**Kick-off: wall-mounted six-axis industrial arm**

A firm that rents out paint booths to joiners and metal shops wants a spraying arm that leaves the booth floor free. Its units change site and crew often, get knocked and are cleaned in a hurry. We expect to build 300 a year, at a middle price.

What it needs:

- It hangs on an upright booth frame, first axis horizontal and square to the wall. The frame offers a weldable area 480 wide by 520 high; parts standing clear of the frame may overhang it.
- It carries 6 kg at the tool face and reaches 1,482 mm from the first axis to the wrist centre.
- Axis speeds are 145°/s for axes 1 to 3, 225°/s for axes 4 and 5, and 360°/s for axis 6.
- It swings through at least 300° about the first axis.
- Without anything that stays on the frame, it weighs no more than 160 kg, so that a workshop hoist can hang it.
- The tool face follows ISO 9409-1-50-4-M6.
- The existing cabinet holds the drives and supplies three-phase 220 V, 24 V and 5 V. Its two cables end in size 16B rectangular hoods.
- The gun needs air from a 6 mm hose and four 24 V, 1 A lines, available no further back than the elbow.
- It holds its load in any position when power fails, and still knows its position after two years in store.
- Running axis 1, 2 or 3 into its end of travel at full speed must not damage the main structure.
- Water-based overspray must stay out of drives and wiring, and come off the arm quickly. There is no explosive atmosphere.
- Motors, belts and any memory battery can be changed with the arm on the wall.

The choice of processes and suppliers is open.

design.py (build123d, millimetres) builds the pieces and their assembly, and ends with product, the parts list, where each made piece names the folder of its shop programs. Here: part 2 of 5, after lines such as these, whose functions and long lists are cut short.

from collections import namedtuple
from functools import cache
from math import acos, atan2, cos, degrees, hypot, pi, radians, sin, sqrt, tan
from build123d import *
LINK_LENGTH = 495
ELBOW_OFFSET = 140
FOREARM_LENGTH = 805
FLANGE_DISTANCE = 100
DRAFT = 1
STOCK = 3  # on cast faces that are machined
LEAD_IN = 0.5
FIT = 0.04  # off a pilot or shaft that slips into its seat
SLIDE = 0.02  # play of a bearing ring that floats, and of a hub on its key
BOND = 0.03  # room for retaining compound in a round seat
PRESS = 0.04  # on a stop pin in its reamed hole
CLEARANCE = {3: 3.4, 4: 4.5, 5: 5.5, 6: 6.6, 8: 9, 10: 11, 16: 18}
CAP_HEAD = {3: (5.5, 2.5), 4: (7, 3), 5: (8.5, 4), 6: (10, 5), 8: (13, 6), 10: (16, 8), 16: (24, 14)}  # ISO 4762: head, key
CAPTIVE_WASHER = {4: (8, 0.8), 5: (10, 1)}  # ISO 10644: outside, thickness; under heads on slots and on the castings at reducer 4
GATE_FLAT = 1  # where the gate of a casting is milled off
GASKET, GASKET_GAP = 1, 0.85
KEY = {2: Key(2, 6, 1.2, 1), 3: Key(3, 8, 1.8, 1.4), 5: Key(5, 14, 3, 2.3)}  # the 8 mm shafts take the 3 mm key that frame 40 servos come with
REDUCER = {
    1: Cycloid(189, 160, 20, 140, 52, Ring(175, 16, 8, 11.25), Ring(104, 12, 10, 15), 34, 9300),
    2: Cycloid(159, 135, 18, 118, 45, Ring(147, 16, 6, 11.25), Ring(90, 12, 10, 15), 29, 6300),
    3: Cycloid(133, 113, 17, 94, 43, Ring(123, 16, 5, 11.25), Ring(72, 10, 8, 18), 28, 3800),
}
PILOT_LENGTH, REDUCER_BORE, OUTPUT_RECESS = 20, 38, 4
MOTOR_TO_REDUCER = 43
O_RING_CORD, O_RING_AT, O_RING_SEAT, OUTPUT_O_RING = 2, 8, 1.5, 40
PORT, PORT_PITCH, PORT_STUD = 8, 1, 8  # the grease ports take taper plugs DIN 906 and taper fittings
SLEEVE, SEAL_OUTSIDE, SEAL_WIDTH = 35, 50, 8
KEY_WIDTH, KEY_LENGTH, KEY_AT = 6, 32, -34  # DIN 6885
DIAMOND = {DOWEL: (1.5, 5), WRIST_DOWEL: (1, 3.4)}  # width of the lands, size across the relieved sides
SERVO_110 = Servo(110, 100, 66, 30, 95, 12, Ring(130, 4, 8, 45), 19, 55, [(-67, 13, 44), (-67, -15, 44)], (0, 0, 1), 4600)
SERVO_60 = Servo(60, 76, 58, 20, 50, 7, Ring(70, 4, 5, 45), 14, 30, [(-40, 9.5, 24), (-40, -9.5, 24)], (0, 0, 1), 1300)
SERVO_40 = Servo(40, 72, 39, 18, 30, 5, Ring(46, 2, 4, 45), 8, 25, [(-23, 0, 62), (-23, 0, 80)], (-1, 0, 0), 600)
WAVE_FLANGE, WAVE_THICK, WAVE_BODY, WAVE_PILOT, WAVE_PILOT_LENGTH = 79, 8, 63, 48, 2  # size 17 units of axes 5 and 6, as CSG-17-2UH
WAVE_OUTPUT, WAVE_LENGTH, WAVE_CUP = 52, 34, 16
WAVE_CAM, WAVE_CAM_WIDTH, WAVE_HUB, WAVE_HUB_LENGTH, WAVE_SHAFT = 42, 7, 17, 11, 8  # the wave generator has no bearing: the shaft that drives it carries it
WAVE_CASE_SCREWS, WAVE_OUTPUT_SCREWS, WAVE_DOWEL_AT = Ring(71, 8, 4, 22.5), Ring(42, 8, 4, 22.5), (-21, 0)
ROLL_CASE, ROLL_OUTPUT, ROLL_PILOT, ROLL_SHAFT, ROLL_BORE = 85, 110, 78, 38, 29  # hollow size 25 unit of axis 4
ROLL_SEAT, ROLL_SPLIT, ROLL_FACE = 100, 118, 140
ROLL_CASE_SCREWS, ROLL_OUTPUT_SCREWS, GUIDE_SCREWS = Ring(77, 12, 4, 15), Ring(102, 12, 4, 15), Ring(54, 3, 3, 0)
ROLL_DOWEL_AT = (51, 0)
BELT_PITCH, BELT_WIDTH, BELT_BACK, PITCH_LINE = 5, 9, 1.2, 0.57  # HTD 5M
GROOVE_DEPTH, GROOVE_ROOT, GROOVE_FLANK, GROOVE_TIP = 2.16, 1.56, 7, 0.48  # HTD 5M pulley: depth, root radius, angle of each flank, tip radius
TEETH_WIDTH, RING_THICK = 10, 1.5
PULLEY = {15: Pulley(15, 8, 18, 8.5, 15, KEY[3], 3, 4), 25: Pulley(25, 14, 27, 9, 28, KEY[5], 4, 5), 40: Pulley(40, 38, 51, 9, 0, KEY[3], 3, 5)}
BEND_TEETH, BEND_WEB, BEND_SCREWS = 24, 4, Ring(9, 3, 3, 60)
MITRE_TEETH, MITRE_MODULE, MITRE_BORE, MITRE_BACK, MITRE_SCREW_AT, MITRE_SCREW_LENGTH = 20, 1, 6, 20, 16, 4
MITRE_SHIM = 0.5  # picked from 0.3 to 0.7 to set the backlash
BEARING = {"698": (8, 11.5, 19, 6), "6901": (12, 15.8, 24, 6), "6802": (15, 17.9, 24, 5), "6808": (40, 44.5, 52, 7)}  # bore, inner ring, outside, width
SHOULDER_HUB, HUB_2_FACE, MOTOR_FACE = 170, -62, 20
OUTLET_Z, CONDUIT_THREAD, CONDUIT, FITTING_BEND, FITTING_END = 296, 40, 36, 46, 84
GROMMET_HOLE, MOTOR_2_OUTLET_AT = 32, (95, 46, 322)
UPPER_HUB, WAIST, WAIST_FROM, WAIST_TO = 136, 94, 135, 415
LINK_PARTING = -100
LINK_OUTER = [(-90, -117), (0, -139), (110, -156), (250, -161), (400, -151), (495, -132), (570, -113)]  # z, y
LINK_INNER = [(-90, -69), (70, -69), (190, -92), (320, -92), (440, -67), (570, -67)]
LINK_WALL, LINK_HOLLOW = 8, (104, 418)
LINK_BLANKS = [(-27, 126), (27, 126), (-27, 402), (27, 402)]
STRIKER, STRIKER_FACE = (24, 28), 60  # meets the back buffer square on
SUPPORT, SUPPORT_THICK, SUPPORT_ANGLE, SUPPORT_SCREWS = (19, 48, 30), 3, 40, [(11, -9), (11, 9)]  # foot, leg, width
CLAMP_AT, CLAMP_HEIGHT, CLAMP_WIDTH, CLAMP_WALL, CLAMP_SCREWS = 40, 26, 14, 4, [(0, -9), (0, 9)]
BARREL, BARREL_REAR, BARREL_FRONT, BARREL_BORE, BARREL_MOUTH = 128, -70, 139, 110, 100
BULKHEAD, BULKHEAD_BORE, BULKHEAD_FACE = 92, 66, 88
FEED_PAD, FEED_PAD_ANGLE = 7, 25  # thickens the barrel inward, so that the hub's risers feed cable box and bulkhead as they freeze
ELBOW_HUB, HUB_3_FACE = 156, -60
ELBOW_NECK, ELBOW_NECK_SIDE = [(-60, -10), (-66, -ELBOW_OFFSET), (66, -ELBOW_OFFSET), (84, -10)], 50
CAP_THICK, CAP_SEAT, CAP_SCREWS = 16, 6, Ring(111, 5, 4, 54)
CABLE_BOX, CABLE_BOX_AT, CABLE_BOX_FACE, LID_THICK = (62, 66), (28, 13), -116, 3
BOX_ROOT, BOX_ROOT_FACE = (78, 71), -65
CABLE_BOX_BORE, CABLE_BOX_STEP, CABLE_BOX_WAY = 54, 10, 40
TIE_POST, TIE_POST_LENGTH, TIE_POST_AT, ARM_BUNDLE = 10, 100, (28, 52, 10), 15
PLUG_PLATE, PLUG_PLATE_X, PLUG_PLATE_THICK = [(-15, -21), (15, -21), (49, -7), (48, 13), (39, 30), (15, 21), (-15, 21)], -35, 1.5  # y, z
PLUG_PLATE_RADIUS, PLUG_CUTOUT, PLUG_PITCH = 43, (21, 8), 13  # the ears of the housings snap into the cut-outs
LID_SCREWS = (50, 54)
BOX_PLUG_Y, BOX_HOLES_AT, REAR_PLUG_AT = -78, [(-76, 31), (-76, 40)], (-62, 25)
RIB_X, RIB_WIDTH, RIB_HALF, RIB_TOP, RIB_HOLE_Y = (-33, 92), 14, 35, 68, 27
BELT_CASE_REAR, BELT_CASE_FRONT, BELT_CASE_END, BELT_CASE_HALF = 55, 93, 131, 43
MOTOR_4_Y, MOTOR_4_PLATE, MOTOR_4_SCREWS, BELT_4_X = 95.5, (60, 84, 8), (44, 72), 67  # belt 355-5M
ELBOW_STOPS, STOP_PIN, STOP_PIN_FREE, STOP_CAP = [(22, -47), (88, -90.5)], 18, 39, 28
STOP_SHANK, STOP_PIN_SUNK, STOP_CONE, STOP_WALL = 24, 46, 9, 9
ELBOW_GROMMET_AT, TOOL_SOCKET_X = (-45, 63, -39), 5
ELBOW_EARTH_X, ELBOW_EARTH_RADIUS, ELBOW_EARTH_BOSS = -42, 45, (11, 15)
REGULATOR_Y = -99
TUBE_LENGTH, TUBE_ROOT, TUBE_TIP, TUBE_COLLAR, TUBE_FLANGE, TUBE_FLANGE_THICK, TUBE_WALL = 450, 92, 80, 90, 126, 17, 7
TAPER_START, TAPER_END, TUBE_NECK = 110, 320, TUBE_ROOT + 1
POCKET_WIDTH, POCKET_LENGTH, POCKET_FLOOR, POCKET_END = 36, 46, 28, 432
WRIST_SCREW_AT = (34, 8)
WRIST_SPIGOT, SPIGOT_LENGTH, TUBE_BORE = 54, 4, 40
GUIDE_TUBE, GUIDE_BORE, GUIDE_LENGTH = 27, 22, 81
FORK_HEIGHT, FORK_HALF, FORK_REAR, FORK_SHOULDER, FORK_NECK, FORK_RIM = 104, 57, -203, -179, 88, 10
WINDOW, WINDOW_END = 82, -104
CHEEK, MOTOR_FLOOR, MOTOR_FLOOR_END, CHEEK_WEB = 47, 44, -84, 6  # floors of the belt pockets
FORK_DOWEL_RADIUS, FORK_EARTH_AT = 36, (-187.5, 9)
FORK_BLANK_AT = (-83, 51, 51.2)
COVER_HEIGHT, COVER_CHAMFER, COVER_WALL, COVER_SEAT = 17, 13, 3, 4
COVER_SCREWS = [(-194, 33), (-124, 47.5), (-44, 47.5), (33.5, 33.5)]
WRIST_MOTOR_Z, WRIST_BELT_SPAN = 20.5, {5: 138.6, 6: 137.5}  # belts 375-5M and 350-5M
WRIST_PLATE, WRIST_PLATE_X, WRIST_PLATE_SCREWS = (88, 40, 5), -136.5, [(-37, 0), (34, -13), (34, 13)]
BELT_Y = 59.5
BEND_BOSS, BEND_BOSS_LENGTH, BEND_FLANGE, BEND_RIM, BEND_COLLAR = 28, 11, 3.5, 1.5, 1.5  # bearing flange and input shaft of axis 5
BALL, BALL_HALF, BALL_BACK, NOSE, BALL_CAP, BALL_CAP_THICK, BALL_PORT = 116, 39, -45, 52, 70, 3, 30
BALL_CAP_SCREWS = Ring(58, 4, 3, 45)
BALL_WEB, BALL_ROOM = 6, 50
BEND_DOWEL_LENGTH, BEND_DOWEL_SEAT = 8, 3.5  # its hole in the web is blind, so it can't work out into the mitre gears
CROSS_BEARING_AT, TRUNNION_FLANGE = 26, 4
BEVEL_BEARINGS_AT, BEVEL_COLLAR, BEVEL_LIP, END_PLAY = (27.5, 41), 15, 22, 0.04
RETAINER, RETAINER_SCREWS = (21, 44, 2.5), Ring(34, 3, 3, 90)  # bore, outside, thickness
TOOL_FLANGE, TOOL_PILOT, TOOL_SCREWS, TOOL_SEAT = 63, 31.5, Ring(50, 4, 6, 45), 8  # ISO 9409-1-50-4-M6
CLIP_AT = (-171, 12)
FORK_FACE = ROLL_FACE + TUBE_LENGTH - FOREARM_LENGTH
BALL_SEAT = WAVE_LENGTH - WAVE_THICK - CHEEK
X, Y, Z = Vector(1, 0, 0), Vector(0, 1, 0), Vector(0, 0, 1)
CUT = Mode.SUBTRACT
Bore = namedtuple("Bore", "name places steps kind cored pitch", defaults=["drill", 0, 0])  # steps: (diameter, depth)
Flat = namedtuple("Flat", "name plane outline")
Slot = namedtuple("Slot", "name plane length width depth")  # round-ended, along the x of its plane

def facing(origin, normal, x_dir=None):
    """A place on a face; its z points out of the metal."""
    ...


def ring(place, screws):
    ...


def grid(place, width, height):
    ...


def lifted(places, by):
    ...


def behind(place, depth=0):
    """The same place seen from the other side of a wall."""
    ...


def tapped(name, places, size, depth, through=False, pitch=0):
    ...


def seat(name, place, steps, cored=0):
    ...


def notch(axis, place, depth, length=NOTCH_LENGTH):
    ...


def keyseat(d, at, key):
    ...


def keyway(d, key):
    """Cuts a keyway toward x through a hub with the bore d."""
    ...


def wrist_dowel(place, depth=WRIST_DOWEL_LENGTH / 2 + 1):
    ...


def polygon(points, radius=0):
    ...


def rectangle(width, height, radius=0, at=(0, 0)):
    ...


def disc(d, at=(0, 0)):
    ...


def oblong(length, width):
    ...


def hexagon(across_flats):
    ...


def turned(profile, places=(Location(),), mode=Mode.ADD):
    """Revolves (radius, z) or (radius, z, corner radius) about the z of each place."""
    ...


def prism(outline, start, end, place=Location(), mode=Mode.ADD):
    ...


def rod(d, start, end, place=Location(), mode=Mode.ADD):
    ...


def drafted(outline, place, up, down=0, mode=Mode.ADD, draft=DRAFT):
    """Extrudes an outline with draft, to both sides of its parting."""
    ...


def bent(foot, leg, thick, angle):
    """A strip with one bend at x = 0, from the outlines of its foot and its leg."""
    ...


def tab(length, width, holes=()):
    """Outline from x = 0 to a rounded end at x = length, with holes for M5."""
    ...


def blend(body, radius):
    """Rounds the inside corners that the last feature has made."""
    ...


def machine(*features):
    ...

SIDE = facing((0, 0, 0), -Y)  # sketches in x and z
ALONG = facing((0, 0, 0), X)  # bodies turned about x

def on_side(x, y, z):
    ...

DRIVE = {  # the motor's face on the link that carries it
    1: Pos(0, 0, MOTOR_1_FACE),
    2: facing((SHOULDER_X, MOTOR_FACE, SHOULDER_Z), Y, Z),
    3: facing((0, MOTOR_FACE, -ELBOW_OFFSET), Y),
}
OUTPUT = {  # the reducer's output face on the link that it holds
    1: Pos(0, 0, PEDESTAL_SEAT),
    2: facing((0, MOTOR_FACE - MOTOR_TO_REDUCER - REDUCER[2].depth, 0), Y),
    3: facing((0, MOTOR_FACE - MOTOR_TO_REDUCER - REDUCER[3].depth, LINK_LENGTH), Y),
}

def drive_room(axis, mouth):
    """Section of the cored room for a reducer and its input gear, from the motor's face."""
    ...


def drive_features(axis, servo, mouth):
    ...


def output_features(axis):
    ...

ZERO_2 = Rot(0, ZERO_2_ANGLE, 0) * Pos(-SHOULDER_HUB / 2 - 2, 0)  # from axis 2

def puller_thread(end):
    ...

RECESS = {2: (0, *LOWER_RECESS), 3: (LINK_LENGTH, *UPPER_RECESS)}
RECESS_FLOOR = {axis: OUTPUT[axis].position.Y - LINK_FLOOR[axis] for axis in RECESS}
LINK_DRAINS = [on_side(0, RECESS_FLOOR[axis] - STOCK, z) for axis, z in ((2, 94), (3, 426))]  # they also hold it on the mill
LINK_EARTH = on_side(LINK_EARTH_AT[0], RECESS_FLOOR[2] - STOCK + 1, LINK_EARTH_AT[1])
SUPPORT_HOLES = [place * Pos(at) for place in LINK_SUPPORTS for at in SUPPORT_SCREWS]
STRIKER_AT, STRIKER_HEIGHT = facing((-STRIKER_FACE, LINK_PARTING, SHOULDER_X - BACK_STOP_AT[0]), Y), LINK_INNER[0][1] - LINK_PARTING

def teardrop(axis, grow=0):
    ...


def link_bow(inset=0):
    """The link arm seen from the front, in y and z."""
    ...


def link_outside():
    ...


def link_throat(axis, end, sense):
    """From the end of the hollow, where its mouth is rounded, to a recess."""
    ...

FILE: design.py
@cache
def link_room():
    with BuildPart() as room:
        prism(link_bow(LINK_WALL), LINK_WALL - WAIST / 2, WAIST / 2 - LINK_WALL, ALONG)
        prism(rectangle(400, 400), *LINK_HOLLOW, mode=Mode.INTERSECT)
        fillet([edge for edge in room.edges() if edge.bounding_box().size.Z > 1], 6)
        add([link_throat(2, LINK_HOLLOW[0], -1), link_throat(3, LINK_HOLLOW[1], 1)])
        for axis in RECESS:
            drafted(teardrop(axis, 2), on_side(0, RECESS_FLOOR[axis] - STOCK - 80, 0), 0, 80)
    return room.part


def link_blanks():
    """Seats of the four screws that blank the accessory holes."""
    outer = Edge.make_spline([Vector(0, y, z) for z, y in LINK_OUTER])
    return [on_side(x, round(outer.intersect(Plane.XY.offset(z)).vertex().Y) + 1.5, z) for x, z in LINK_BLANKS]


def link_features():
    features = []
    for axis, d in ((2, SHOULDER_HUB), (3, UPPER_HUB)):
        features += [Flat(f"hub {axis} face", OUTPUT[axis] * Pos(0, 0, OUTPUT_RECESS), disc(d)), *output_features(axis)]
        features += [Flat(f"recess {axis} floor", on_side(0, RECESS_FLOOR[axis], RECESS[axis][0]), disc(2 * RECESS[axis][1] - 2))]
    return features + [
        Flat("gate flat", Pos(0, LINK_PARTING + 14, LINK_LENGTH + UPPER_HUB / 2 - GATE_FLAT), rectangle(40, 40)),
        Bore("fixing holes", LINK_DRAINS, [(CLEARANCE[6], 24)]),
        Slot("striker face", STRIKER_AT * facing((-10, 0, STRIKER_HEIGHT), Z, Y), STRIKER[1] + 20, 20, STRIKER_HEIGHT + 0.5),
        notch(2, ZERO_2 * facing((0, LINK_INNER[0][1], 0), Y), 12, 14),
        notch(3, facing((-UPPER_HUB / 2, LINK_INNER[-1][1], LINK_LENGTH), Y), 12, 14),
        Bore("seat of the earth", lifted([LINK_EARTH], 1), [(12, 1)], "spot face"),
        tapped("conduit supports", SUPPORT_HOLES, 5, 11),
        tapped("earth", [LINK_EARTH], 5, 9),
        Bore("accessory seats", lifted(link_blanks(), 3), [(10, 3)], "spot face"),
        tapped("accessory holes", link_blanks(), 5, LINK_WALL, True),
    ]


def make_link_arm():
    with BuildPart() as arm:
        add(link_outside())
        add(link_room(), mode=CUT)
        fillet(arm.edges(Select.NEW), 1)
        machine(*link_features())
    return arm.part


def conduit_support_outlines():
    foot, leg, width = SUPPORT
    drain = (SUPPORT_SCREWS[0][0], 0)
    return tab(foot, width, [*SUPPORT_SCREWS, drain]), tab(-leg, width, [(x - CLAMP_AT, y) for x, y in CLAMP_SCREWS])


def make_conduit_support():
    with BuildPart() as support:
        bent(*conduit_support_outlines(), SUPPORT_THICK, SUPPORT_ANGLE)
    return support.part


# ======== Elbow

# Motor 4 stands on a slotted plate beside the barrel; its belt turns the hollow wave generator of reducer 4.
# The plate lies metal to metal, on liquid gasket, so that the belt keeps its tension.

LID = on_side(CABLE_BOX_AT[0], CABLE_BOX_FACE, CABLE_BOX_AT[1])
CAP = facing((BARREL_REAR, 0, 0), -X, -Y)
MOTOR_4_SEAT = facing((BELT_CASE_REAR, MOTOR_4_Y, 0), -X)
MOTOR_4_FACE_FROM = BARREL / 2 + 0.5
STOPS_3 = [on_side(x, HUB_3_FACE - STOCK, z) for x, z in ELBOW_STOPS]
ELBOW_GROMMET = on_side(*ELBOW_GROMMET_AT)
REGULATOR = facing((CABLE_BOX_AT[0] + CABLE_BOX[0] / 2 - 0.5, REGULATOR_Y, CABLE_BOX_AT[1]), X)
POST_SEAT = facing(TIE_POST_AT, -Y)
BARREL_PLUG = on_side(122, -BARREL / 2, 0)
BOX_TAPER = tan(radians(DRAFT))
BLANKING_PLUGS = [Pos(CABLE_BOX_AT[0], BOX_PLUG_Y, CABLE_BOX_AT[1] + CABLE_BOX[1] / 2 + 2 + BOX_TAPER * BOX_PLUG_Y), Rot(REAR_PLUG_AT[1], 0, 0) * Pos(REAR_PLUG_AT[0], 0, BARREL / 2)]
BOX_HOLES = [facing((CABLE_BOX_AT[0] - CABLE_BOX[0] / 2 - 2 - BOX_TAPER * y, y, z), -X) for y, z in BOX_HOLES_AT]
TOOL_SOCKET = Rot(-135, 0, 0) * Pos(TOOL_SOCKET_X, 0, BARREL / 2)
ELBOW_EARTHS = [Rot(turn, 0, 0) * facing((ELBOW_EARTH_X, 0, ELBOW_EARTH_RADIUS), -X, Z) for turn in (0, -30)]
PLUG_PLATE_SCREWS = [Rot(turn, 0, 0) * facing((PLUG_PLATE_X, 0, PLUG_PLATE_RADIUS), -X, Z) for turn in (-60, -90)]
HUB_3_MOUTH = MOTOR_FACE - MOTOR_TO_REDUCER - HUB_3_FACE


def stop_pad():
    return offset(polygon([*ELBOW_STOPS, (0, -ELBOW_OFFSET)]), STOP_SHANK / 2 + STOP_WALL, mode=Mode.PRIVATE)


@cache
def elbow_outside():
    left, right = STOCK - HUB_3_FACE, MOTOR_FACE + STOCK
    case_rear = BELT_CASE_REAR - STOCK
    with BuildPart() as body:
        rod(BARREL, BARREL_REAR - STOCK, BARREL_FRONT + STOCK, ALONG)
        drafted(polygon(ELBOW_NECK, 10), SIDE, ELBOW_NECK_SIDE, MOTOR_FACE - 2)
        blend(body, 6)
        drafted(disc(ELBOW_HUB + 1, (0, -ELBOW_OFFSET)), SIDE, left, right)
        blend(body, 3)
        drafted(rectangle(*BOX_ROOT, 4, CABLE_BOX_AT), SIDE, -BOX_ROOT_FACE)
        blend(body, 3)
        drafted(stop_pad(), SIDE, left)
        drafted(rectangle(CABLE_BOX[0] + 4, CABLE_BOX[1] + 4, 6, CABLE_BOX_AT), SIDE, STOCK - CABLE_BOX_FACE)
        drafted(rectangle(BELT_CASE_FRONT - case_rear + 3, 2 * BELT_CASE_HALF + 4, 5, ((BELT_CASE_FRONT + case_rear) / 2, 0)), SIDE, 0, BELT_CASE_END)
        blend(body, 3)
        for x in RIB_X:
            drafted(rectangle(RIB_WIDTH, 30, 2.5, (x, RIB_TOP - 14.5)), SIDE, RIB_HALF, RIB_HALF)
            blend(body, 1.5)
        drafted(disc(GROMMET_HOLE + 12, ELBOW_GROMMET_AT[::2]), SIDE, 0, ELBOW_GROMMET_AT[1])
        blend(body, 3)
    return body.part


@cache
def elbow_rooms():
    """The barrel with cable box and belt case, and the room of reducer 3."""
    mouth, bore, way, front = BARREL_MOUTH / 2 - STOCK, BARREL_BORE / 2, BULKHEAD_BORE / 2 - STOCK, ROLL_OUTPUT / 2 + 1 - STOCK
    rear, back, forth, end = BARREL_REAR - 2 * STOCK, BULKHEAD - 2, ROLL_SEAT + 3 + STOCK, BARREL_FRONT + 2 * STOCK
    pad = [(-5 * FEED_PAD, -bore - 2), (0, FEED_PAD - bore), (back - 3, FEED_PAD - bore), (back + 1, FEED_PAD + 4 - bore), (back + 1, -bore - 2)]
    with BuildPart() as barrel:
        turned([(0, rear), (mouth, rear), (mouth, BARREL_REAR + 14), (bore, BARREL_REAR + 22, 5), (bore, back, 4), (way, back), (way, forth), (front, forth, 3), (front, end), (0, end)], [ALONG])
        prism(polygon(pad), -bore, bore, Rot(FEED_PAD_ANGLE, 0, 0), CUT)
        rod(CABLE_BOX_BORE, -CABLE_BOX_STEP, 2 * STOCK, LID)
        rod(CABLE_BOX_WAY, CABLE_BOX_FACE + 20, 0, LID)
        rod(TIE_POST + 8, -2 * STOCK, 0, POST_SEAT, CUT)
        rod(STOP_SHANK + 12, -STOP_PIN_SUNK, 0, STOPS_3[0] * Pos(0, -3), CUT)
        for boss in lifted(ELBOW_EARTHS, 1) + PLUG_PLATE_SCREWS:
            prism(oblong(3 * ELBOW_EARTH_BOSS[0], ELBOW_EARTH_BOSS[0]), -ELBOW_EARTH_BOSS[1], 0, boss * Pos(ELBOW_EARTH_BOSS[0], 0), CUT)
        with BuildSketch(Plane(ALONG).offset(BELT_CASE_REAR + 7)), Locations((MOTOR_4_Y / 2, 0)):
            SlotCenterToCenter(MOTOR_4_Y, 58)
        extrude(amount=24)
        rod(52, BELT_CASE_REAR - 3 * STOCK, BELT_4_X, ALONG * Pos(MOTOR_4_Y, 0))
    with BuildPart() as hub:
        turned(drive_room(3, HUB_3_MOUTH), [DRIVE[3]])
    return barrel.part, hub.part


def elbow_features():
    front, roll_seat = ALONG * Pos(0, 0, BARREL_FRONT), ALONG * Pos(0, 0, ROLL_SEAT)
    depth = BARREL_FRONT - ROLL_SEAT
    return [
        Flat("hub face", on_side(0, HUB_3_FACE, -ELBOW_OFFSET), disc(ELBOW_HUB + 2)),
        Flat("motor 3 face", DRIVE[3], disc(ELBOW_HUB + 2)),
        Flat("lid face", LID, rectangle(CABLE_BOX[0] + 10, CABLE_BOX[1] + 10)),
        Flat("cap face", CAP, disc(BARREL + 6)),
        Flat("front face", front, disc(BARREL + 6)),
        Flat("motor 4 face", MOTOR_4_SEAT, rectangle(80, 100, at=(MOTOR_4_FACE_FROM + 40 - MOTOR_4_Y, 0))),
        Flat("gate flat", behind(Location(), ELBOW_OFFSET + (ELBOW_HUB + 1) / 2 - GATE_FLAT), rectangle(40, 2 * (MOTOR_FACE + STOCK))),
        *drive_features(3, SERVO_110, HUB_3_MOUTH),
        seat("reducer 4 seat", front, [(ROLL_OUTPUT + 2, depth - 3), (ROLL_CASE, depth), (BULKHEAD_BORE, BARREL_FRONT - BULKHEAD + 3)], BULKHEAD_BORE - 2 * STOCK),
        Bore("reducer 4 case screws", ring(roll_seat, ROLL_CASE_SCREWS), [(CLEARANCE[4], ROLL_SEAT - BULKHEAD + 3)]),
        Flat("back of the bulkhead", behind(roll_seat, ROLL_SEAT - BULKHEAD), disc(BULKHEAD_FACE)),
        seat("cap pilot", CAP, [(BARREL_MOUTH, 20)], BARREL_MOUTH - 2 * STOCK),
        tapped("cap screws", ring(CAP, CAP_SCREWS), 4, 12),
        tapped("lid screws", grid(LID, *LID_SCREWS), 4, 11),
        tapped("motor 4 plate", grid(MOTOR_4_SEAT, *MOTOR_4_SCREWS), 5, 14),
        Bore("stop pins", STOPS_3, [(STOP_SHANK, STOP_PIN_SUNK + 1)], "ream"),
        notch(3, on_side(-ELBOW_HUB / 2, HUB_3_FACE, -ELBOW_OFFSET), 10),
        notch(4, Pos(BARREL_FRONT - 2, 0, BARREL / 2), 2),
        Bore("seats of the earths", lifted(ELBOW_EARTHS, 1), [(9, 1)], "spot face"),
        tapped("earths and plug plate", ELBOW_EARTHS + PLUG_PLATE_SCREWS, 4, 9),
        tapped("blanking plugs", BLANKING_PLUGS, 5, 7),
        tapped("box holes", BOX_HOLES, 4, 7),
        tapped("tool socket", [TOOL_SOCKET], 10, 10, True),
        tapped("accessory holes", [Pos(x, side * RIB_HOLE_Y, RIB_TOP) for x in RIB_X for side in (-1, 1)], 6, 11),
        Bore("cable outlet", [ELBOW_GROMMET], [(GROMMET_HOLE, 54)], "bore"),
        Bore("regulator seat", lifted([REGULATOR], 1), [(26, 1)], "spot face"),
        tapped("regulator stud", [REGULATOR], 10, 13, True),
        tapped("tie post", [behind(POST_SEAT, 12)], 6, 12, True),
        tapped("hub plug", [BARREL_PLUG], 5, 12, True),
    ]


def make_elbow_housing():
    with BuildPart() as housing:
        add(elbow_outside())
        add(elbow_rooms(), mode=CUT)
        machine(*elbow_features())
    return housing.part


def elbow_cap_section():
    r, spigot = BARREL / 2, BARREL_MOUTH / 2 - 0.1
    outside = [(spigot - LEAD_IN, -3), (spigot, LEAD_IN - 3), (spigot, 0), (r - 0.5, 0), (r, 0.5), (r, 7, 6), (r - 9, CAP_THICK, 6)]
    return [(0, CAP_THICK - 6), (spigot - 5, CAP_THICK - 6, 2), (spigot - 5, -3), *outside, (0, CAP_THICK)]


def elbow_cap_features():
    return [Bore("screws", ring(Pos(0, 0, CAP_THICK), CAP_SCREWS), [(8, CAP_THICK - CAP_SEAT), (CLEARANCE[4], CAP_THICK)])]


def make_elbow_cap():
    with BuildPart() as cap:
        turned(elbow_cap_section())
        machine(*elbow_cap_features())
    return cap.part


def make_elbow_cap_gasket():
    with BuildPart() as gasket:
        with BuildSketch():
            Circle(BARREL / 2 - 0.5)
            Circle(BARREL_MOUTH / 2 + 0.5, mode=CUT)
            with PolarLocations(CAP_SCREWS.circle / 2, CAP_SCREWS.count, CAP_SCREWS.start):
                Circle(CLEARANCE[4] / 2, mode=CUT)
        extrude(amount=GASKET)
    return gasket.part


def stop_pin_section():
    shank, r, sunk, free = (STOP_SHANK + PRESS) / 2, STOP_PIN / 2, STOP_PIN_SUNK, STOP_PIN_FREE
    return [(0, -sunk), (shank - 1, -sunk), (shank, 1 - sunk), (shank, 0), (r, STOP_CONE, 6), (r, free - 1), (r - 1, free), (0, free)]


def make_stop_pin():
    with BuildPart() as pin:
        turned(stop_pin_section())
        machine(puller_thread(STOP_PIN_FREE))
    return pin.part


def lid_outline(hole):
    with BuildSketch() as outline:
        RectangleRounded(*CABLE_BOX, 4)
        Circle(hole / 2, mode=CUT)
        with GridLocations(*LID_SCREWS, 2, 2):
            Circle(CLEARANCE[4] / 2, mode=CUT)
    return outline.sketch


def make_lid_gasket():
    with BuildPart() as gasket:
        prism(lid_outline(CABLE_BOX_BORE), 0, GASKET)
    return gasket.part


def make_cable_box_lid():
    with BuildPart() as lid:
        prism(lid_outline(CONDUIT_THREAD + 0.5), 0, LID_THICK)
    return lid.part


def make_plug_plate():
    with BuildPart() as plate:
        with BuildSketch():
            add(polygon(PLUG_PLATE, 3))
            with GridLocations(0, PLUG_PITCH, 1, 3):
                Rectangle(*PLUG_CUTOUT, mode=CUT)
            with Locations([(screw.position.Y, screw.position.Z) for screw in PLUG_PLATE_SCREWS]):
                Circle(CLEARANCE[4] / 2, mode=CUT)
        extrude(amount=PLUG_PLATE_THICK)
    return plate.part


BELT_TAKE_UP = 4  # travel in the slots that tension a belt


def motor_plate_features(servo, thick):
    top = Pos(0, 0, thick)
    return [seat("motor pilot", top, [(servo.pilot, thick)], servo.pilot - 2), tapped("motor screws", ring(top, servo.screws), servo.screws.size, thick, True)]


def roll_motor_plate_blank():
    with BuildSketch() as blank:
        RectangleRounded(MOTOR_4_PLATE[0], MOTOR_4_PLATE[1] + 2, 4)
        Circle(SERVO_60.pilot / 2 - 1, mode=CUT)
        with GridLocations(*MOTOR_4_SCREWS, 2, 2):
            SlotCenterToCenter(BELT_TAKE_UP, CLEARANCE[5] + 0.3, mode=CUT)
    return blank.sketch


def make_roll_motor_plate():
    with BuildPart() as plate:
        prism(roll_motor_plate_blank(), 0, MOTOR_4_PLATE[2])
        machine(*motor_plate_features(SERVO_60, MOTOR_4_PLATE[2]))
    return plate.part


def guide_tube_section():
    bore, r, flange = GUIDE_BORE / 2, GUIDE_TUBE / 2, GUIDE_SCREWS.circle / 2 + 5
    return [(bore, -GUIDE_LENGTH, 1.5), (r - LEAD_IN, -GUIDE_LENGTH), (r, LEAD_IN - GUIDE_LENGTH), (r, 0), (flange, 0), (flange, 4), (bore, 4, 3)]


def guide_tube_features():
    return [Bore("screws", ring(Pos(0, 0, 4), GUIDE_SCREWS), [(CLEARANCE[3], 4)])]


def make_guide_tube():
    with BuildPart() as tube:
        turned(guide_tube_section())
        machine(*guide_tube_features())
    return tube.part


# ======== Forearm

POCKETS = [Rot(0, 0, turn) for turn in (0, 90, 180, 270)]
TUBE = Pos(ROLL_FACE - FOREARM_LENGTH, 0, 0) * ALONG * Rot(0, 0, 45)  # in the frame of the fork
WRIST_SCREWS = [pocket * Pos(WRIST_SCREW_AT[0], side * WRIST_SCREW_AT[1], TUBE_LENGTH) for pocket in POCKETS for side in (-1, 1)]
TUBE_TOP = Rot(0, 0, 45)  # its x points up from the fork
FORK_DOWEL = TUBE_TOP * Pos(FORK_DOWEL_RADIUS, 0, TUBE_LENGTH)


@cache
def tube_outside():
    flange, end = TUBE_FLANGE_THICK, TUBE_LENGTH + SPIGOT_LENGTH + STOCK
    with BuildPart() as body:
        turned([(0, -STOCK), (TUBE_FLANGE / 2, -STOCK), (TUBE_FLANGE / 2, 6), (TUBE_FLANGE / 2 - 6, flange + 2), (TUBE_ROOT / 2, flange + STOCK, 2), (TUBE_ROOT / 2, TAPER_START), (TUBE_TIP / 2, TAPER_END),
                (TUBE_TIP / 2, POCKET_END - 12, 8), (TUBE_COLLAR / 2, POCKET_END - 4, 4), (TUBE_COLLAR / 2, end), (0, end)])
    return body.part

@cache
def tube_room():
    root, tip, bore, mouth = TUBE_ROOT / 2 - TUBE_WALL + 1, TUBE_TIP / 2 - TUBE_WALL, TUBE_BORE / 2 - STOCK, ROLL_PILOT / 2 - STOCK
    end = TUBE_LENGTH + SPIGOT_LENGTH + 2 * STOCK
    with BuildPart() as room:
        turned([(0, -2 * STOCK), (mouth, -2 * STOCK), (mouth, 14), (root, 26), (root, TAPER_START), (tip, TAPER_END), (tip, 355, 10), (bore + 4, 378, 10), (bore + 4, 425), (bore, 432), (bore, end), (0, end)])
    return room.part


def tube_features():
    root, tip = behind(Location()), Pos(0, 0, TUBE_LENGTH + SPIGOT_LENGTH)
    return [
        Flat("flange face", root, disc(TUBE_FLANGE + 6)),
        seat("reducer 4 pilot", root, [(ROLL_PILOT, 5)], ROLL_PILOT - 2 * STOCK),
        Bore("flange screws", ring(root, ROLL_OUTPUT_SCREWS), [(CLEARANCE[4], TUBE_FLANGE_THICK)]),
        wrist_dowel(root * Pos(ROLL_DOWEL_AT)),
        notch(4, behind(TUBE_TOP * Pos(TUBE_FLANGE / 2, 0)), 10),
        wrist_dowel(FORK_DOWEL),
        Flat("spigot end", tip, disc(TUBE_COLLAR + 6)),
        seat("grommet seat", tip, [(TUBE_BORE, 16)], TUBE_BORE - 2 * STOCK),
        Bore("wrist screws", WRIST_SCREWS, [(CLEARANCE[5], TUBE_LENGTH - POCKET_END + 1)]),
    ]


def tube_pockets():
    floor = facing((POCKET_FLOOR, 0, POCKET_END - POCKET_LENGTH / 2), X)
    return [Flat("screw pocket", pocket * floor, rectangle(POCKET_WIDTH, POCKET_LENGTH, 4.5)) for pocket in POCKETS]


def make_forearm_tube():
    spigot, top = (WRIST_SPIGOT - FIT) / 2, TUBE_LENGTH + SPIGOT_LENGTH
    with BuildPart() as tube:
        add(tube_outside())
        add(tube_room(), mode=CUT)
        machine(*tube_features())
        turned([(spigot, TUBE_LENGTH), (TUBE_COLLAR, TUBE_LENGTH), (TUBE_COLLAR, top), (spigot - LEAD_IN, top), (spigot, top - LEAD_IN)], mode=CUT)
        turned([(r, TUBE_FLANGE_THICK + z) for r, z in ((TUBE_NECK / 2, 0), (TUBE_FLANGE, 0), (TUBE_FLANGE, 2 * STOCK), (TUBE_NECK / 2, 2 * STOCK))], mode=CUT)
        for pocket in tube_pockets():
            prism(pocket.outline, 0, TUBE_COLLAR / 2, pocket.plane, CUT)
    return tube.part


# ======== Wrist

# Motors 5 and 6 lie across the root of the fork, with a belt under each cover. The left one turns reducer 5;
# the right one turns the cross shaft in the trunnion, a pair of mitre gears and reducer 6 in the nose.

SIDES = {5: Location(), 6: Rot(180, 0, 0)}  # the cheek that carries each axis's belt
CHEEK_FLOOR = on_side(0, -CHEEK, 0)
PLATE_FLOOR = on_side(0, -MOTOR_FLOOR, 0)
FORK_EARTH = PLATE_FLOOR * Pos(FORK_EARTH_AT)
FORK_BLANKS = [Pos(FORK_BLANK_AT[0], side * FORK_BLANK_AT[1], FORK_BLANK_AT[2]) for side in (-1, 1)]  # a belt's tension is read through these holes
COVER_FACE = on_side(0, -FORK_HALF, 0)
COVER_HOLES = [Pos(x, side * z) for x, z in COVER_SCREWS for side in (-1, 1)]
CLIP = Pos(*CLIP_AT, FORK_HEIGHT / 2 + 0.4)


def fork_outline(inset=0):
    r, rear, shoulder = FORK_HEIGHT / 2 - inset, FORK_REAR + inset, FORK_SHOULDER - 2 + inset * 0.4
    corner = r - (shoulder - rear)
    with BuildSketch() as outline:
        with BuildLine():
            ThreePointArc((0, -r), (r, 0), (0, r))
            FilletPolyline((0, r), (shoulder, r), (rear, corner), (rear, -corner), (shoulder, -r), (0, -r), radius=24 - inset)
        make_face()
    return outline.sketch


def window_outline(grow=0):
    with BuildSketch() as outline:
        SlotOverall(2 * (grow - WINDOW_END), WINDOW + 2 * grow)
    return outline.sketch


@cache
def fork_outside():
    with BuildPart() as body:
        drafted(fork_outline(-0.5), SIDE, FORK_HALF + STOCK, FORK_HALF + STOCK)
        turned([(0, FORK_FACE - STOCK), (FORK_NECK / 2, FORK_FACE - STOCK), (FORK_NECK / 2, FORK_REAR - 2, 10), (FORK_NECK / 2 + 5, FORK_SHOULDER), (0, FORK_SHOULDER)], [ALONG])
        blend(body, 3)
    return body.part


@cache
def fork_rooms():
    """The motor room with both belt pockets and a hand hole over each motor's plugs, and the window."""
    inner, through = fork_outline(FORK_RIM), CHEEK + 2 * STOCK
    with BuildSketch() as hand_hole:
        add(fork_outline(FORK_RIM + 2))
        add(rectangle(80, FORK_HEIGHT, at=(FORK_SHOULDER, -FORK_HEIGHT / 2 - 1)), mode=Mode.INTERSECT)
    with BuildPart() as room:
        prism(inner, CHEEK_WEB - MOTOR_FLOOR, MOTOR_FLOOR - CHEEK_WEB, SIDE)
        prism(rectangle(200, 200, at=(WINDOW_END - 7 + 100, 0)), -FORK_HEIGHT, FORK_HEIGHT, mode=CUT)
        prism(rectangle(55, FORK_HEIGHT - 2 * FORK_RIM, 3, (WINDOW_END - 34.5, 0)), -through, through, SIDE)
        for side in SIDES.values():
            prism(hand_hole.sketch, 0, through, side * SIDE)
            prism(fork_outline(FORK_RIM + 1.5), STOCK, FORK_HALF - CHEEK + 2 * STOCK, side * CHEEK_FLOOR)
        rod(WRIST_SPIGOT - 2 * STOCK, FORK_FACE - 2 * STOCK, FORK_SHOULDER, ALONG)
    with BuildPart() as window:
        prism(window_outline(), -FORK_HEIGHT / 2 - 5, FORK_HEIGHT / 2 + 5)
    return room.part, window.part


def wrist_plate_screws(axis):
    return [SIDES[axis] * PLATE_FLOOR * Pos(WRIST_PLATE_X + x, WRIST_MOTOR_Z + z) for x, z in WRIST_PLATE_SCREWS]


def fork_pockets():
    return [Flat("belt pocket", side * CHEEK_FLOOR, fork_outline(FORK_RIM - 0.5)) for side in SIDES.values()]


def fork_features():
    neck = facing((FORK_FACE, 0, 0), -X)
    with BuildSketch() as plate_floor:
        add(fork_outline(FORK_RIM - 0.5))
        add(rectangle(200, 200, at=(MOTOR_FLOOR_END + 100, 0)), mode=CUT)
        fillet(plate_floor.vertices().group_by(Axis.X)[-1], 10.5)
    features = [
        Flat("neck face", neck, disc(FORK_NECK + 6)),
        seat("forearm pilot", neck, [(WRIST_SPIGOT, 5)], WRIST_SPIGOT - 2 * STOCK),
        tapped("forearm screws", [behind(TUBE * place) for place in WRIST_SCREWS], 5, 14),
        wrist_dowel(behind(TUBE * FORK_DOWEL)),
        tapped("hose clip", [CLIP], 4, 7.5),
        notch(5, facing((0, -WINDOW / 2 - 2, FORK_HEIGHT / 2), Z, Y), 3),
        Bore("seats of the blanking screws", lifted(FORK_BLANKS, 1), [(9, 1)], "spot face"),
        tapped("belt sight holes", FORK_BLANKS, 4, FORK_RIM, True),
        tapped("earth", [FORK_EARTH], 4, CHEEK_WEB, True),
    ]
    for axis, side in SIDES.items():
        floor = side * CHEEK_FLOOR
        features += [
            Flat("cover face", side * COVER_FACE, fork_outline(-4)),
            Flat("motor plate floor", side * PLATE_FLOOR, plate_floor.sketch),
            seat("axis 5 bore", floor, [(WAVE_BODY, CHEEK_WEB + 1)]),
            tapped("axis 5 screws", ring(floor, WAVE_CASE_SCREWS), 4, CHEEK_WEB, True),
            tapped("motor plate, rear", wrist_plate_screws(axis)[:1], 4, CHEEK_WEB, True),
            tapped("motor plate, front", wrist_plate_screws(axis)[1:], 4, 10),
            tapped("cover screws", [side * COVER_FACE * hole for hole in COVER_HOLES], 3, 8),
        ]
    return features


def make_wrist_fork():
    with BuildPart() as fork:
        add(fork_outside())
        add(fork_rooms(), mode=CUT)
        for pocket in fork_pockets():
            prism(pocket.outline, 0, FORK_HALF, pocket.plane, CUT)
        machine(*fork_features())
    return fork.part


COVER_OUTSIDE = [(-STOCK, 0.4), (COVER_HEIGHT - COVER_CHAMFER, 0.6), (COVER_HEIGHT, COVER_CHAMFER + 0.6)]  # height, inset
COVER_INSIDE = [(-STOCK, FORK_RIM - 0.8), (7, FORK_RIM - 0.3), (12.5, 15)]


def cover_shell(levels):
    with BuildPart() as shell:
        loft([Pos(0, 0, z) * fork_outline(inset) for z, inset in levels], ruled=True)
    return shell.part


def wrist_cover_features():
    return [
        Flat("joint face", behind(Location()), fork_outline(-6)),
        Flat("pulley room", behind(Pos(0, 0, COVER_HEIGHT - COVER_WALL)), fork_outline(15.5)),
        Bore("screws", lifted(COVER_HOLES, COVER_HEIGHT), [(6, COVER_HEIGHT - COVER_SEAT), (CLEARANCE[3], COVER_HEIGHT)]),
    ]


def make_wrist_cover():
    with BuildPart() as cover:
        add(cover_shell(COVER_OUTSIDE))
        add(cover_shell(COVER_INSIDE), mode=CUT)
        machine(*wrist_cover_features())
    return cover.part


def make_wrist_gasket():
    with BuildPart() as gasket:
        with BuildSketch():
            add(fork_outline(1))
            add(fork_outline(FORK_RIM - 0.5), mode=CUT)
            with Locations(COVER_HOLES):
                Circle(CLEARANCE[3] / 2, mode=CUT)
        extrude(amount=GASKET)
    return gasket.part


def wrist_motor_plate_blank():
    with BuildSketch() as blank:
        Rectangle(*WRIST_PLATE[:2])
        chamfer(blank.vertices().group_by(Axis.X)[0], 10)
        fillet(blank.vertices(), 2)
        Circle(SERVO_40.pilot / 2 - 1, mode=CUT)
        with Locations(WRIST_PLATE_SCREWS):
            SlotCenterToCenter(BELT_TAKE_UP, CLEARANCE[4], mode=CUT)
    return blank.sketch


def make_wrist_motor_plate():
    with BuildPart() as plate:
        prism(wrist_motor_plate_blank(), 0, WRIST_PLATE[2])
        machine(*motor_plate_features(SERVO_40, WRIST_PLATE[2]))
    return plate.part


def ball_outline():
    """Half section of the tilting body, in x and radius: a ball that runs out into the nose."""
    r, nose = BALL / 2, WAVE_FLANGE / 2 + 0.5
    turn = atan2(nose, NOSE) + acos(r / hypot(nose, NOSE))
    back, blend = (BALL_BACK, sqrt(r**2 - BALL_BACK**2)), (r * cos(turn), r * sin(turn))
    with BuildSketch() as outline:
        with BuildLine():
            ThreePointArc(back, (0, r), blend)
            Polyline(blend, (NOSE, nose), (NOSE, 0), (BALL_BACK, 0), back)
        make_face()
    return outline.sketch


BALL_CAP_FACE = facing((BALL_BACK, 0, 0), -X)
RETAINER_AT = BEVEL_BEARINGS_AT[1] + BEARING["6901"][3]


def tilting_body_features():
    nose, web = ALONG * Pos(0, 0, NOSE), on_side(0, BALL_SEAT, 0)
    bearing = BEARING["6808"]
    return [
        seat("reducer 5 seat", on_side(0, -BALL_HALF, 0), [(WAVE_BODY + 2, BALL_HALF + BALL_SEAT - 4), (WAVE_OUTPUT, BALL_HALF + BALL_SEAT)]),
        Bore("reducer 5 output screws", ring(web, WAVE_OUTPUT_SCREWS), [(CLEARANCE[4], BALL_WEB + 1)]),
        wrist_dowel(web * Pos(WAVE_DOWEL_AT), BEND_DOWEL_SEAT + 0.5),
        notch(5, facing((0, -BALL_HALF, FORK_HEIGHT / 2 - 6), -Y, Z), 10),
        notch(6, facing((NOSE, 0, WAVE_FLANGE / 2 + 2), X, Z), 6),
        seat("bearing seat and gear room", on_side(0, BALL_HALF, 0), [(bearing[2] + BOND, bearing[3]), (BALL_ROOM, BALL_HALF - BALL_SEAT - BALL_WEB)]),
        seat("reducer 6 pilot and bearing seat", nose, [(WAVE_PILOT, NOSE - RETAINER_AT), (BEARING["6901"][2] + SLIDE, NOSE - BEVEL_BEARINGS_AT[0] + END_PLAY), (BEVEL_LIP, NOSE - 20)]),
        tapped("retainer screws", ring(ALONG * Pos(0, 0, RETAINER_AT), RETAINER_SCREWS), 3, 7),
        tapped("reducer 6 screws", ring(nose, WAVE_CASE_SCREWS), 4, 10),
        seat("gear port and O-ring seat", BALL_CAP_FACE, [(BALL_PORT + 5.4, O_RING_SEAT), (BALL_PORT, 27)]),
        tapped("cap screws", ring(BALL_CAP_FACE, BALL_CAP_SCREWS), 3, 7),
    ]


def make_tilting_body():
    with BuildPart() as body:
        revolve(ball_outline(), Axis.X)
        prism(rectangle(2 * BALL, 2 * BALL), -BALL_HALF, BALL_HALF, SIDE, Mode.INTERSECT)
        machine(*tilting_body_features())
    return body.part


def gear_cap_section():
    spigot, r = BALL_PORT / 2 - 0.1, BALL_CAP / 2
    return [(0, -4), (spigot - LEAD_IN, -4), (spigot, LEAD_IN - 4), (spigot, 0), (r + 1, 0), (r + 1, 1), (r - 1, BALL_CAP_THICK), (0, BALL_CAP_THICK)]


COUNTERSINK, HEAD_SUNK = 6.8, 0.04  # ISO 10642 M3


def make_gear_cap():
    with BuildPart() as cap:
        turned(gear_cap_section())
        with Locations(ring(Pos(0, 0, BALL_CAP_THICK), BALL_CAP_SCREWS)):
            CounterSinkHole(CLEARANCE[3] / 2, COUNTERSINK / 2, counter_sink_angle=90)
    return cap.part


TRUNNION_END = CHEEK + TRUNNION_FLANGE


def trunnion_section():
    """Reducer 5 alone locates the tilting body along the axis: the inner ring of the 6808 floats on this journal."""
    journal, pilot, bore, width = (BEARING["6808"][0] - SLIDE) / 2, (WAVE_BODY - FIT) / 2, (BEARING["698"][2] + SLIDE) / 2, BEARING["698"][3]
    start, end, c, cheek = CROSS_BEARING_AT, TRUNNION_END, LEAD_IN, WINDOW / 2 + 0.5
    outside = [(journal - c, start), (journal, start + c), (journal, BALL_HALF + 0.5), (journal + 2, BALL_HALF + 0.5), (journal + 2, cheek), (pilot - c, cheek), (pilot, cheek + c),
               (pilot, CHEEK), (WAVE_FLANGE / 2, CHEEK), (WAVE_FLANGE / 2, end)]
    inside = [(bore + c, end), (bore, end - c), (bore, end - width), (bore - 1.5, end - width), (bore - 1.5, start + width), (bore, start + width), (bore, start + c), (bore + c, start)]
    return outside + inside


def trunnion_features():
    top = Pos(0, 0, TRUNNION_END)
    return [
        Bore("screws", ring(top, WAVE_CASE_SCREWS), [(CLEARANCE[4], TRUNNION_FLANGE)]),
        tapped("jacking threads", ring(top, WAVE_CASE_SCREWS._replace(count=2, start=0)), 4, TRUNNION_FLANGE, True),
    ]


def make_trunnion():
    with BuildPart() as trunnion:
        turned(trunnion_section())
        machine(*trunnion_features())
    return trunnion.part


MITRE_SHOULDER = MITRE_BACK + MITRE_SHIM
MITRE_KEYSEAT = keyseat(MITRE_BORE, MITRE_SCREW_AT, KEY[2])


def gear_end():
    r = (MITRE_BORE - FIT / 2) / 2
    return [(0, 9), (r - LEAD_IN, 9), (r, 9 + LEAD_IN), (r, MITRE_SHOULDER)]


def cross_shaft_section():
    r, end = (BEARING["698"][0] - BOND) / 2, BELT_Y + TEETH_WIDTH + 1
    return gear_end() + [(5.5, MITRE_SHOULDER), (5.5, CROSS_BEARING_AT), (r, CROSS_BEARING_AT), (r, end - LEAD_IN), (r - LEAD_IN, end), (0, end)]


def cross_shaft_features():
    return [MITRE_KEYSEAT, CROSS_KEYSEAT]


def make_cross_shaft():
    with BuildPart() as shaft:
        turned(cross_shaft_section())
        machine(*cross_shaft_features())
    return shaft.part


def wave_end(shoulder):
    """The end of a shaft that carries a wave generator; an end screw draws that against the shoulder."""
    r, end = (WAVE_SHAFT - FIT / 2) / 2, shoulder + WAVE_HUB_LENGTH - 0.5
    return [(r, shoulder), (r, end - LEAD_IN), (r - LEAD_IN, end), (0, end)]


def wave_keyseat(shoulder=0):
    return keyseat(WAVE_SHAFT, shoulder + WAVE_HUB_LENGTH / 2, KEY[3])


def end_thread(shoulder):
    return tapped("end screw", [Pos(0, 0, wave_end(shoulder)[-1][1])], 3, 7)


def bevel_shaft_section():
    """Its collar stands between two sealed 6901, whose outer rings and spacer lie between a lip of the tilting body and the retainer; that takes the gear's thrust."""
    bore, _, _, width = BEARING["6901"]
    r, collar, start, end, c = (bore - BOND) / 2, BEVEL_COLLAR / 2, BEVEL_BEARINGS_AT[0] + width, BEVEL_BEARINGS_AT[1], LEAD_IN
    return gear_end() + [(r - c, MITRE_SHOULDER), (r, MITRE_SHOULDER + c), (r, start), (collar, start), (collar, end), (r, end), (r, NOSE - c), (r - c, NOSE)] + wave_end(NOSE)


def bevel_shaft_features():
    return [MITRE_KEYSEAT, wave_keyseat(NOSE), end_thread(NOSE)]


def make_bevel_shaft():
    with BuildPart() as shaft:
        turned(bevel_shaft_section())
        machine(*bevel_shaft_features())
    return shaft.part


def bearing_spacer_section():
    _, _, outside, width = BEARING["6901"]
    bore, r, start, end = RETAINER[0] / 2, (outside - FIT) / 2, BEVEL_BEARINGS_AT[0] + width, BEVEL_BEARINGS_AT[1]
    return [(bore, start), (r, start), (r, end), (bore, end)]


def make_bearing_spacer():
    with BuildPart() as spacer:
        turned(bearing_spacer_section())
    return spacer.part


def make_bearing_retainer():
    with BuildPart() as retainer:
        add(make_ring(*RETAINER))
        with Locations(ring(Pos(0, 0, RETAINER[2]), RETAINER_SCREWS)):
            CounterSinkHole(CLEARANCE[3] / 2, COUNTERSINK / 2, counter_sink_angle=90)
    return retainer.part


def bend_flange_section():
    """Centred on the pilot of reducer 5, which it shuts, on liquid gasket. Its two sealed 6802, the outer one inside the pulley, take the belt's pull."""
    _, _, outside, width = BEARING["6802"]
    bore, boss, pilot, rim, end = (outside + SLIDE) / 2, BEND_BOSS / 2, WAVE_PILOT / 2, WAVE_FLANGE / 2, -BEND_BOSS_LENGTH
    recess, heads = -WAVE_PILOT_LENGTH - 0.1, WAVE_CASE_SCREWS.circle / 2 - 4.5
    inside = [(bore, end), (bore, end + width), (bore - 1, end + width), (bore - 1, -width), (bore, -width), (bore, 0)]
    groove = [(boss, 0), (boss, recess), (pilot, recess), (pilot, 0)]
    return inside, groove, [(rim, 0), (rim, -BEND_RIM), (heads, -BEND_RIM), (heads, -BEND_FLANGE), (boss, -BEND_FLANGE), (boss, end + LEAD_IN), (boss - LEAD_IN, end)]


def bend_flange_features():
    return [Bore("screws", ring(Location(), WAVE_CASE_SCREWS), [(CLEARANCE[4], BEND_RIM)])]


def make_bend_flange():
    inside, groove, outside = bend_flange_section()
    with BuildPart() as flange:
        turned(inside + groove + outside)
        machine(*bend_flange_features())
    return flange.part


BEND_SHAFT_END = BEND_BOSS_LENGTH + BEND_COLLAR


def bend_shaft_section():
    r, collar, end, c = (BEARING["6802"][0] - BOND) / 2, (WAVE_HUB - FIT / 2) / 2, -BEND_SHAFT_END, 0.3
    return [(0, end), (collar - c, end), (collar, end + c), (collar, -BEND_BOSS_LENGTH), (r, -BEND_BOSS_LENGTH), (r, -c), (r - c, 0)] + wave_end(0)


def bend_shaft_features():
    return [wave_keyseat(), end_thread(0), tapped("pulley screws", ring(behind(Location(), BEND_SHAFT_END), BEND_SCREWS), 3, 6)]


def make_bend_shaft():
    with BuildPart() as shaft:
        turned(bend_shaft_section())
        machine(*bend_shaft_features())
    return shaft.part


TOOL_THICK = FLANGE_DISTANCE - NOSE - WAVE_LENGTH


def tool_flange_section():
    r, recess, pilot, top, c = (TOOL_FLANGE - FIT) / 2, WAVE_OUTPUT / 2, TOOL_PILOT / 2, TOOL_THICK, LEAD_IN
    return [(10, 0), (recess, 0), (recess, c - 3), (recess + c, -3), (r - c, -3), (r, c - 3), (r, top - c), (r - c, top), (pilot + c, top), (pilot, top - c), (pilot, top - 6), (10, top - 6)]


def tool_flange_features():
    top = Pos(0, 0, TOOL_THICK)
    return [
        Bore("output screws", ring(top, WAVE_OUTPUT_SCREWS), [(7.5, TOOL_THICK - TOOL_SEAT), (CLEARANCE[4], TOOL_THICK)]),
        tapped("tool screws", ring(top, TOOL_SCREWS), 6, 9),
        Bore("tool dowel", [top * Pos(TOOL_SCREWS.circle / 2, 0)], [(6, 8)], "ream"),
        wrist_dowel(top * Pos(WAVE_DOWEL_AT), TOOL_THICK + 1),
        notch(6, facing((0, TOOL_FLANGE / 2 + 1, TOOL_THICK), Z, Y), 6),
    ]


def make_tool_flange():
    with BuildPart() as flange:
        turned(tool_flange_section())
        machine(*tool_flange_features())
    return flange.part


CLIP_HOSE, CLIP_WALL, CLIP_WIDTH, CLIP_FOOT, CLIP_REACH = 20, 3, 12, 6, 13


def make_hose_clip():
    with BuildPart() as clip:
        with BuildSketch(Plane.YZ.offset(-CLIP_REACH)), Locations((0, CLIP_HOSE / 2 + CLIP_FOOT + 0.5)):
            Circle(CLIP_HOSE / 2 + CLIP_WALL)
            Circle(CLIP_HOSE / 2, mode=CUT)
            Polygon((0, -7.8), (20, -11.8), (20, 11.8), (0, 7.8), align=None, rotation=40, mode=CUT)
        extrude(amount=CLIP_WIDTH / 2, both=True)
        prism(rectangle(CLIP_REACH + 13, 14, 2, (-CLIP_REACH / 2 - 1.5, 0)), 0, CLIP_FOOT)
        Hole(CLEARANCE[4] / 2)
    return clip.part


# ======== Pulleys


def pulley_radius(teeth):
    return teeth * BELT_PITCH / (2 * pi) - PITCH_LINE


def pulley_screw(teeth):
    """Mouth of the set screw's hole; the teeth start at z = 0."""
    p = PULLEY[teeth]
    return facing((p.hub / 2, 0, -(p.hub_length + 0.5) / 2), X)


def pulley_keyseat(teeth, start, sense):
    """The keyseat in the shaft of a pulley whose teeth begin at z = start and go on in that sense."""
    p = PULLEY[teeth]
    return keyseat(p.bore, start + sense * (0.5 - p.hub_length + p.key.length / 2), p.key)


# Keys carry the torque of these hubs; a set screw on each key takes up its play and holds the hub along the shaft.
CROSS_KEYSEAT = pulley_keyseat(15, BELT_Y, 1)
ROLL_KEYSEAT = pulley_keyseat(40, BELT_4_X + TEETH_WIDTH, -1)
MOTOR_PULLEY_AT = {SERVO_40.frame: BELT_Y - MOTOR_FLOOR, SERVO_60.frame: BELT_4_X - BELT_CASE_REAR + MOTOR_4_PLATE[2]}
MOTOR_KEYSEAT = {frame: pulley_keyseat(teeth, -at, -1) for teeth, (frame, at) in zip((15, 25), MOTOR_PULLEY_AT.items())}


def pulley_section(teeth):
    p, r, c = PULLEY[teeth], pulley_radius(teeth), 0.3
    bore, start, end = p.bore / 2, -p.hub_length, TEETH_WIDTH + (RING_THICK if p.spigot else 0)
    hub = [(bore + 1.2, start), (bore + 1.2, start + 0.5), (p.hub / 2, start + 0.5)]
    if p.spigot:
        rim = [(p.hub / 2, -1), (r + 2, -1), (r + 2, 0), (r, 0), (r, TEETH_WIDTH), ((p.spigot - BOND) / 2, TEETH_WIDTH), ((p.spigot - BOND) / 2, end - c), (p.spigot / 2 - c, end)]
    else:
        rim = [(p.hub / 2, 0), (r, 0), (r, end)]
    return [(bore, start + c), (bore + c, start), *hub, *rim, (bore + c, end), (bore, end - c)]


def pulley_features(teeth):
    p, mouth = PULLEY[teeth], pulley_screw(teeth)
    return [tapped("set screw", [mouth], p.screw, round(mouth.position.X - p.bore / 2 + 1, 1), True)]


def groove_centre(teeth):
    return pulley_radius(teeth) - GROOVE_DEPTH + GROOVE_ROOT


def toothed_outline(teeth):
    r, flank = pulley_radius(teeth), radians(GROOVE_FLANK)
    side = [(along * cos(flank) - GROOVE_ROOT * sin(flank), along * sin(flank) + GROOVE_ROOT * cos(flank)) for along in (0, GROOVE_DEPTH)]
    other = [(x, -y) for x, y in reversed(side)]
    with BuildSketch() as groove:
        with BuildLine():
            Polyline(*reversed(side + other))
            ThreePointArc(side[0], (-GROOVE_ROOT, 0), other[-1])
        make_face()
    with BuildSketch() as outline:
        Circle(r)
        with PolarLocations(groove_centre(teeth), teeth):
            add(groove.sketch, mode=CUT)
        fillet([corner for corner in outline.vertices() if hypot(corner.X, corner.Y) > r - 0.01], GROOVE_TIP)
    return outline.sketch


def cut_grooves(teeth):
    with BuildSketch() as grooves:
        Circle(pulley_radius(teeth) + 1)
        add(toothed_outline(teeth), mode=CUT)
    prism(grooves.sketch, 0, TEETH_WIDTH, mode=CUT)


def pulley(teeth):
    with BuildPart() as wheel:
        turned(pulley_section(teeth))
        cut_grooves(teeth)
        keyway(PULLEY[teeth].bore, PULLEY[teeth].key)
        machine(*pulley_features(teeth))
    return wheel.part


def make_wrist_pulley():
    return pulley(15)


BEND_PULLEY_AT = BELT_Y - CHEEK - WAVE_THICK
BEND_CUP = BEND_BOSS_LENGTH + 0.5 - BEND_PULLEY_AT


def bend_pulley_section():
    """A cup over the boss of the bearing flange, centred on the shaft's collar."""
    r, bore, collar, floor, top = pulley_radius(BEND_TEETH), BEND_BOSS / 2 + 0.5, WAVE_HUB / 2, BEND_SHAFT_END - BEND_PULLEY_AT, BEND_CUP + BEND_WEB
    return [(0, floor), (collar, floor), (collar, BEND_CUP), (bore, BEND_CUP), (bore, 0), (r, 0), (r, TEETH_WIDTH), (bore, TEETH_WIDTH), (bore - 1, top), (0, top)]


def make_bend_pulley():
    with BuildPart() as wheel:
        turned(bend_pulley_section())
        cut_grooves(BEND_TEETH)
        with Locations(ring(Pos(0, 0, BEND_CUP + BEND_WEB), BEND_SCREWS)):
            CounterSinkHole(CLEARANCE[3] / 2, COUNTERSINK / 2, counter_sink_angle=90)
    return wheel.part


def make_roll_motor_pulley():
    return pulley(25)


def make_roll_pulley():
    return pulley(40)


def flange_ring_section(teeth):
    bore, r = PULLEY[teeth].spigot / 2, pulley_radius(teeth) + 2
    return [(bore, 0), (r, 0), (r, RING_THICK), (bore, RING_THICK)]


def make_wrist_pulley_ring():
    with BuildPart() as flange:
        turned(flange_ring_section(15))
    return flange.part


def make_roll_pulley_ring():
    with BuildPart() as flange:
        turned(flange_ring_section(25))
    return flange.part


# ======== Standard parts


@cache
def make_cap_screw(size, length):  # ISO 4762
    head, key = CAP_HEAD[size]
    r, tip = size / 2, min(0.12 * size, 0.6)
    with BuildPart() as screw:
        turned([(0, -length), (r - tip, -length), (r, tip - length), (r, 0), (head / 2, 0), (head / 2, 0.9 * size), (head / 2 - 0.1 * size, size), (0, size)])
        prism(hexagon(key), 0.45 * size, size, mode=CUT)
    return screw.part


@cache
def make_washer_screw(size, length):  # ISO 10644
    """From the face of its captive washer, which is drawn as one with the screw"""
    outside, thick = CAPTIVE_WASHER[size]
    with BuildPart() as screw:
        add(Pos(0, 0, thick) * make_cap_screw(size, length))
        rod(outside, 0, thick)
    return screw.part


@cache
def make_button_screw(size, length):  # ISO 7380
    r, head, high = size / 2, 0.95 * size, 0.55 * size
    with BuildPart() as screw:
        turned([(0, -length), (0.76 * r, -length), (r, 0.24 * r - length), (r, 0), (head, 0), (head, 0.15 * high), (0.8 * head, 0.65 * high, 0.5 * size), (0.42 * head, high), (0, high)])
        prism(hexagon(0.6 * size), 0.3 * high, high, mode=CUT)
    return screw.part


def make_countersunk_screw(size, length):  # ISO 10642
    r, head = size / 2, 1.12 * size
    with BuildPart() as screw:
        turned([(0, -length), (0.8 * r, -length), (r, 0.2 * r - length), (r, r - head), (head, 0), (0, 0)])
        prism(hexagon(2), -1.3, 0, mode=CUT)
    return screw.part


def make_set_screw(size, length):  # ISO 4026
    r = size / 2
    with BuildPart() as screw:
        turned([(0, -length), (0.76 * r, -length), (r, 0.24 * r - length), (r, 0), (0, 0)])
        prism(hexagon(r), -2, 0, mode=CUT)
    return screw.part


def make_grease_plug():  # DIN 906
    """Its 1:16 taper wedges in the port's thread; it is drawn parallel"""
    return make_set_screw(PORT, PORT_STUD)


def make_dowel(d, length):  # ISO 2338
    r, c = d / 2, d / 10
    with BuildPart() as pin:
        turned([(0, 0), (r - c, 0), (r, c), (r, length - c), (r - c, length), (0, length)])
    return pin.part


def make_diamond_pin(d, length, shank):
    """A round shank, and a head that bears on two lands toward y."""
    land, across = DIAMOND[d]
    side = [(land / 2, -d / 2), (across / 2, 0), (land / 2, d / 2)]
    head = polygon(side + [(-x, -y) for x, y in side]) & disc(d - FIT)
    dowel, relief = make_dowel(d, length), disc(d + 1) - head
    with BuildPart() as pin:
        add(dowel)
        prism(relief, shank, length, mode=CUT)
    return pin.part


def make_ring(bore, outside, width):
    """A washer, a spacer or one ring of a ball bearing without its balls"""
    with BuildPart() as part:
        turned([(bore / 2, 0), (outside / 2, 0), (outside / 2, width), (bore / 2, width)])
    return part.part


def make_inner_ring(name):
    bore, land, _, width = BEARING[name]
    return make_ring(bore, land, width)


def make_outer_ring(name):
    _, land, outside, width = BEARING[name]
    return make_ring(land + 0.1, outside, width)


def make_hub_plug():
    """Shuts the sight hole that shows whether grease has passed a reducer's seals."""
    with BuildPart() as plug:
        turned([(0, -5), (2.5, -5), (2.5, 0.4), (6, 0.4), (6, 3.4, 0.8), (0, 3.4)])
        prism(hexagon(3), 1, 3.4, mode=CUT)
    return plug.part


def o_ring_bore(axis):
    return REDUCER[axis].pilot - 3


def make_o_ring(bore):
    with BuildPart() as seal:
        Torus((bore + O_RING_CORD) / 2, O_RING_CORD / 2)
    return seal.part


def make_shaft_seal():  # DIN 3760
    bore, r, w = SLEEVE / 2, SEAL_OUTSIDE / 2 + 0.1, SEAL_WIDTH
    with BuildPart() as seal:
        turned([(r, 0), (r, w), (bore + 1, w), (bore + 1, 4), (bore, 2.5), (bore, 1.5), (bore + 1, 0.5), (bore + 3, 0.5), (bore + 3, w - 2), (r - 2, w - 2), (r - 2, 0)])
    return seal.part


def key_place(servo):
    return facing((servo.shaft / 2 - 3.5, 0, KEY_AT), X, Z)
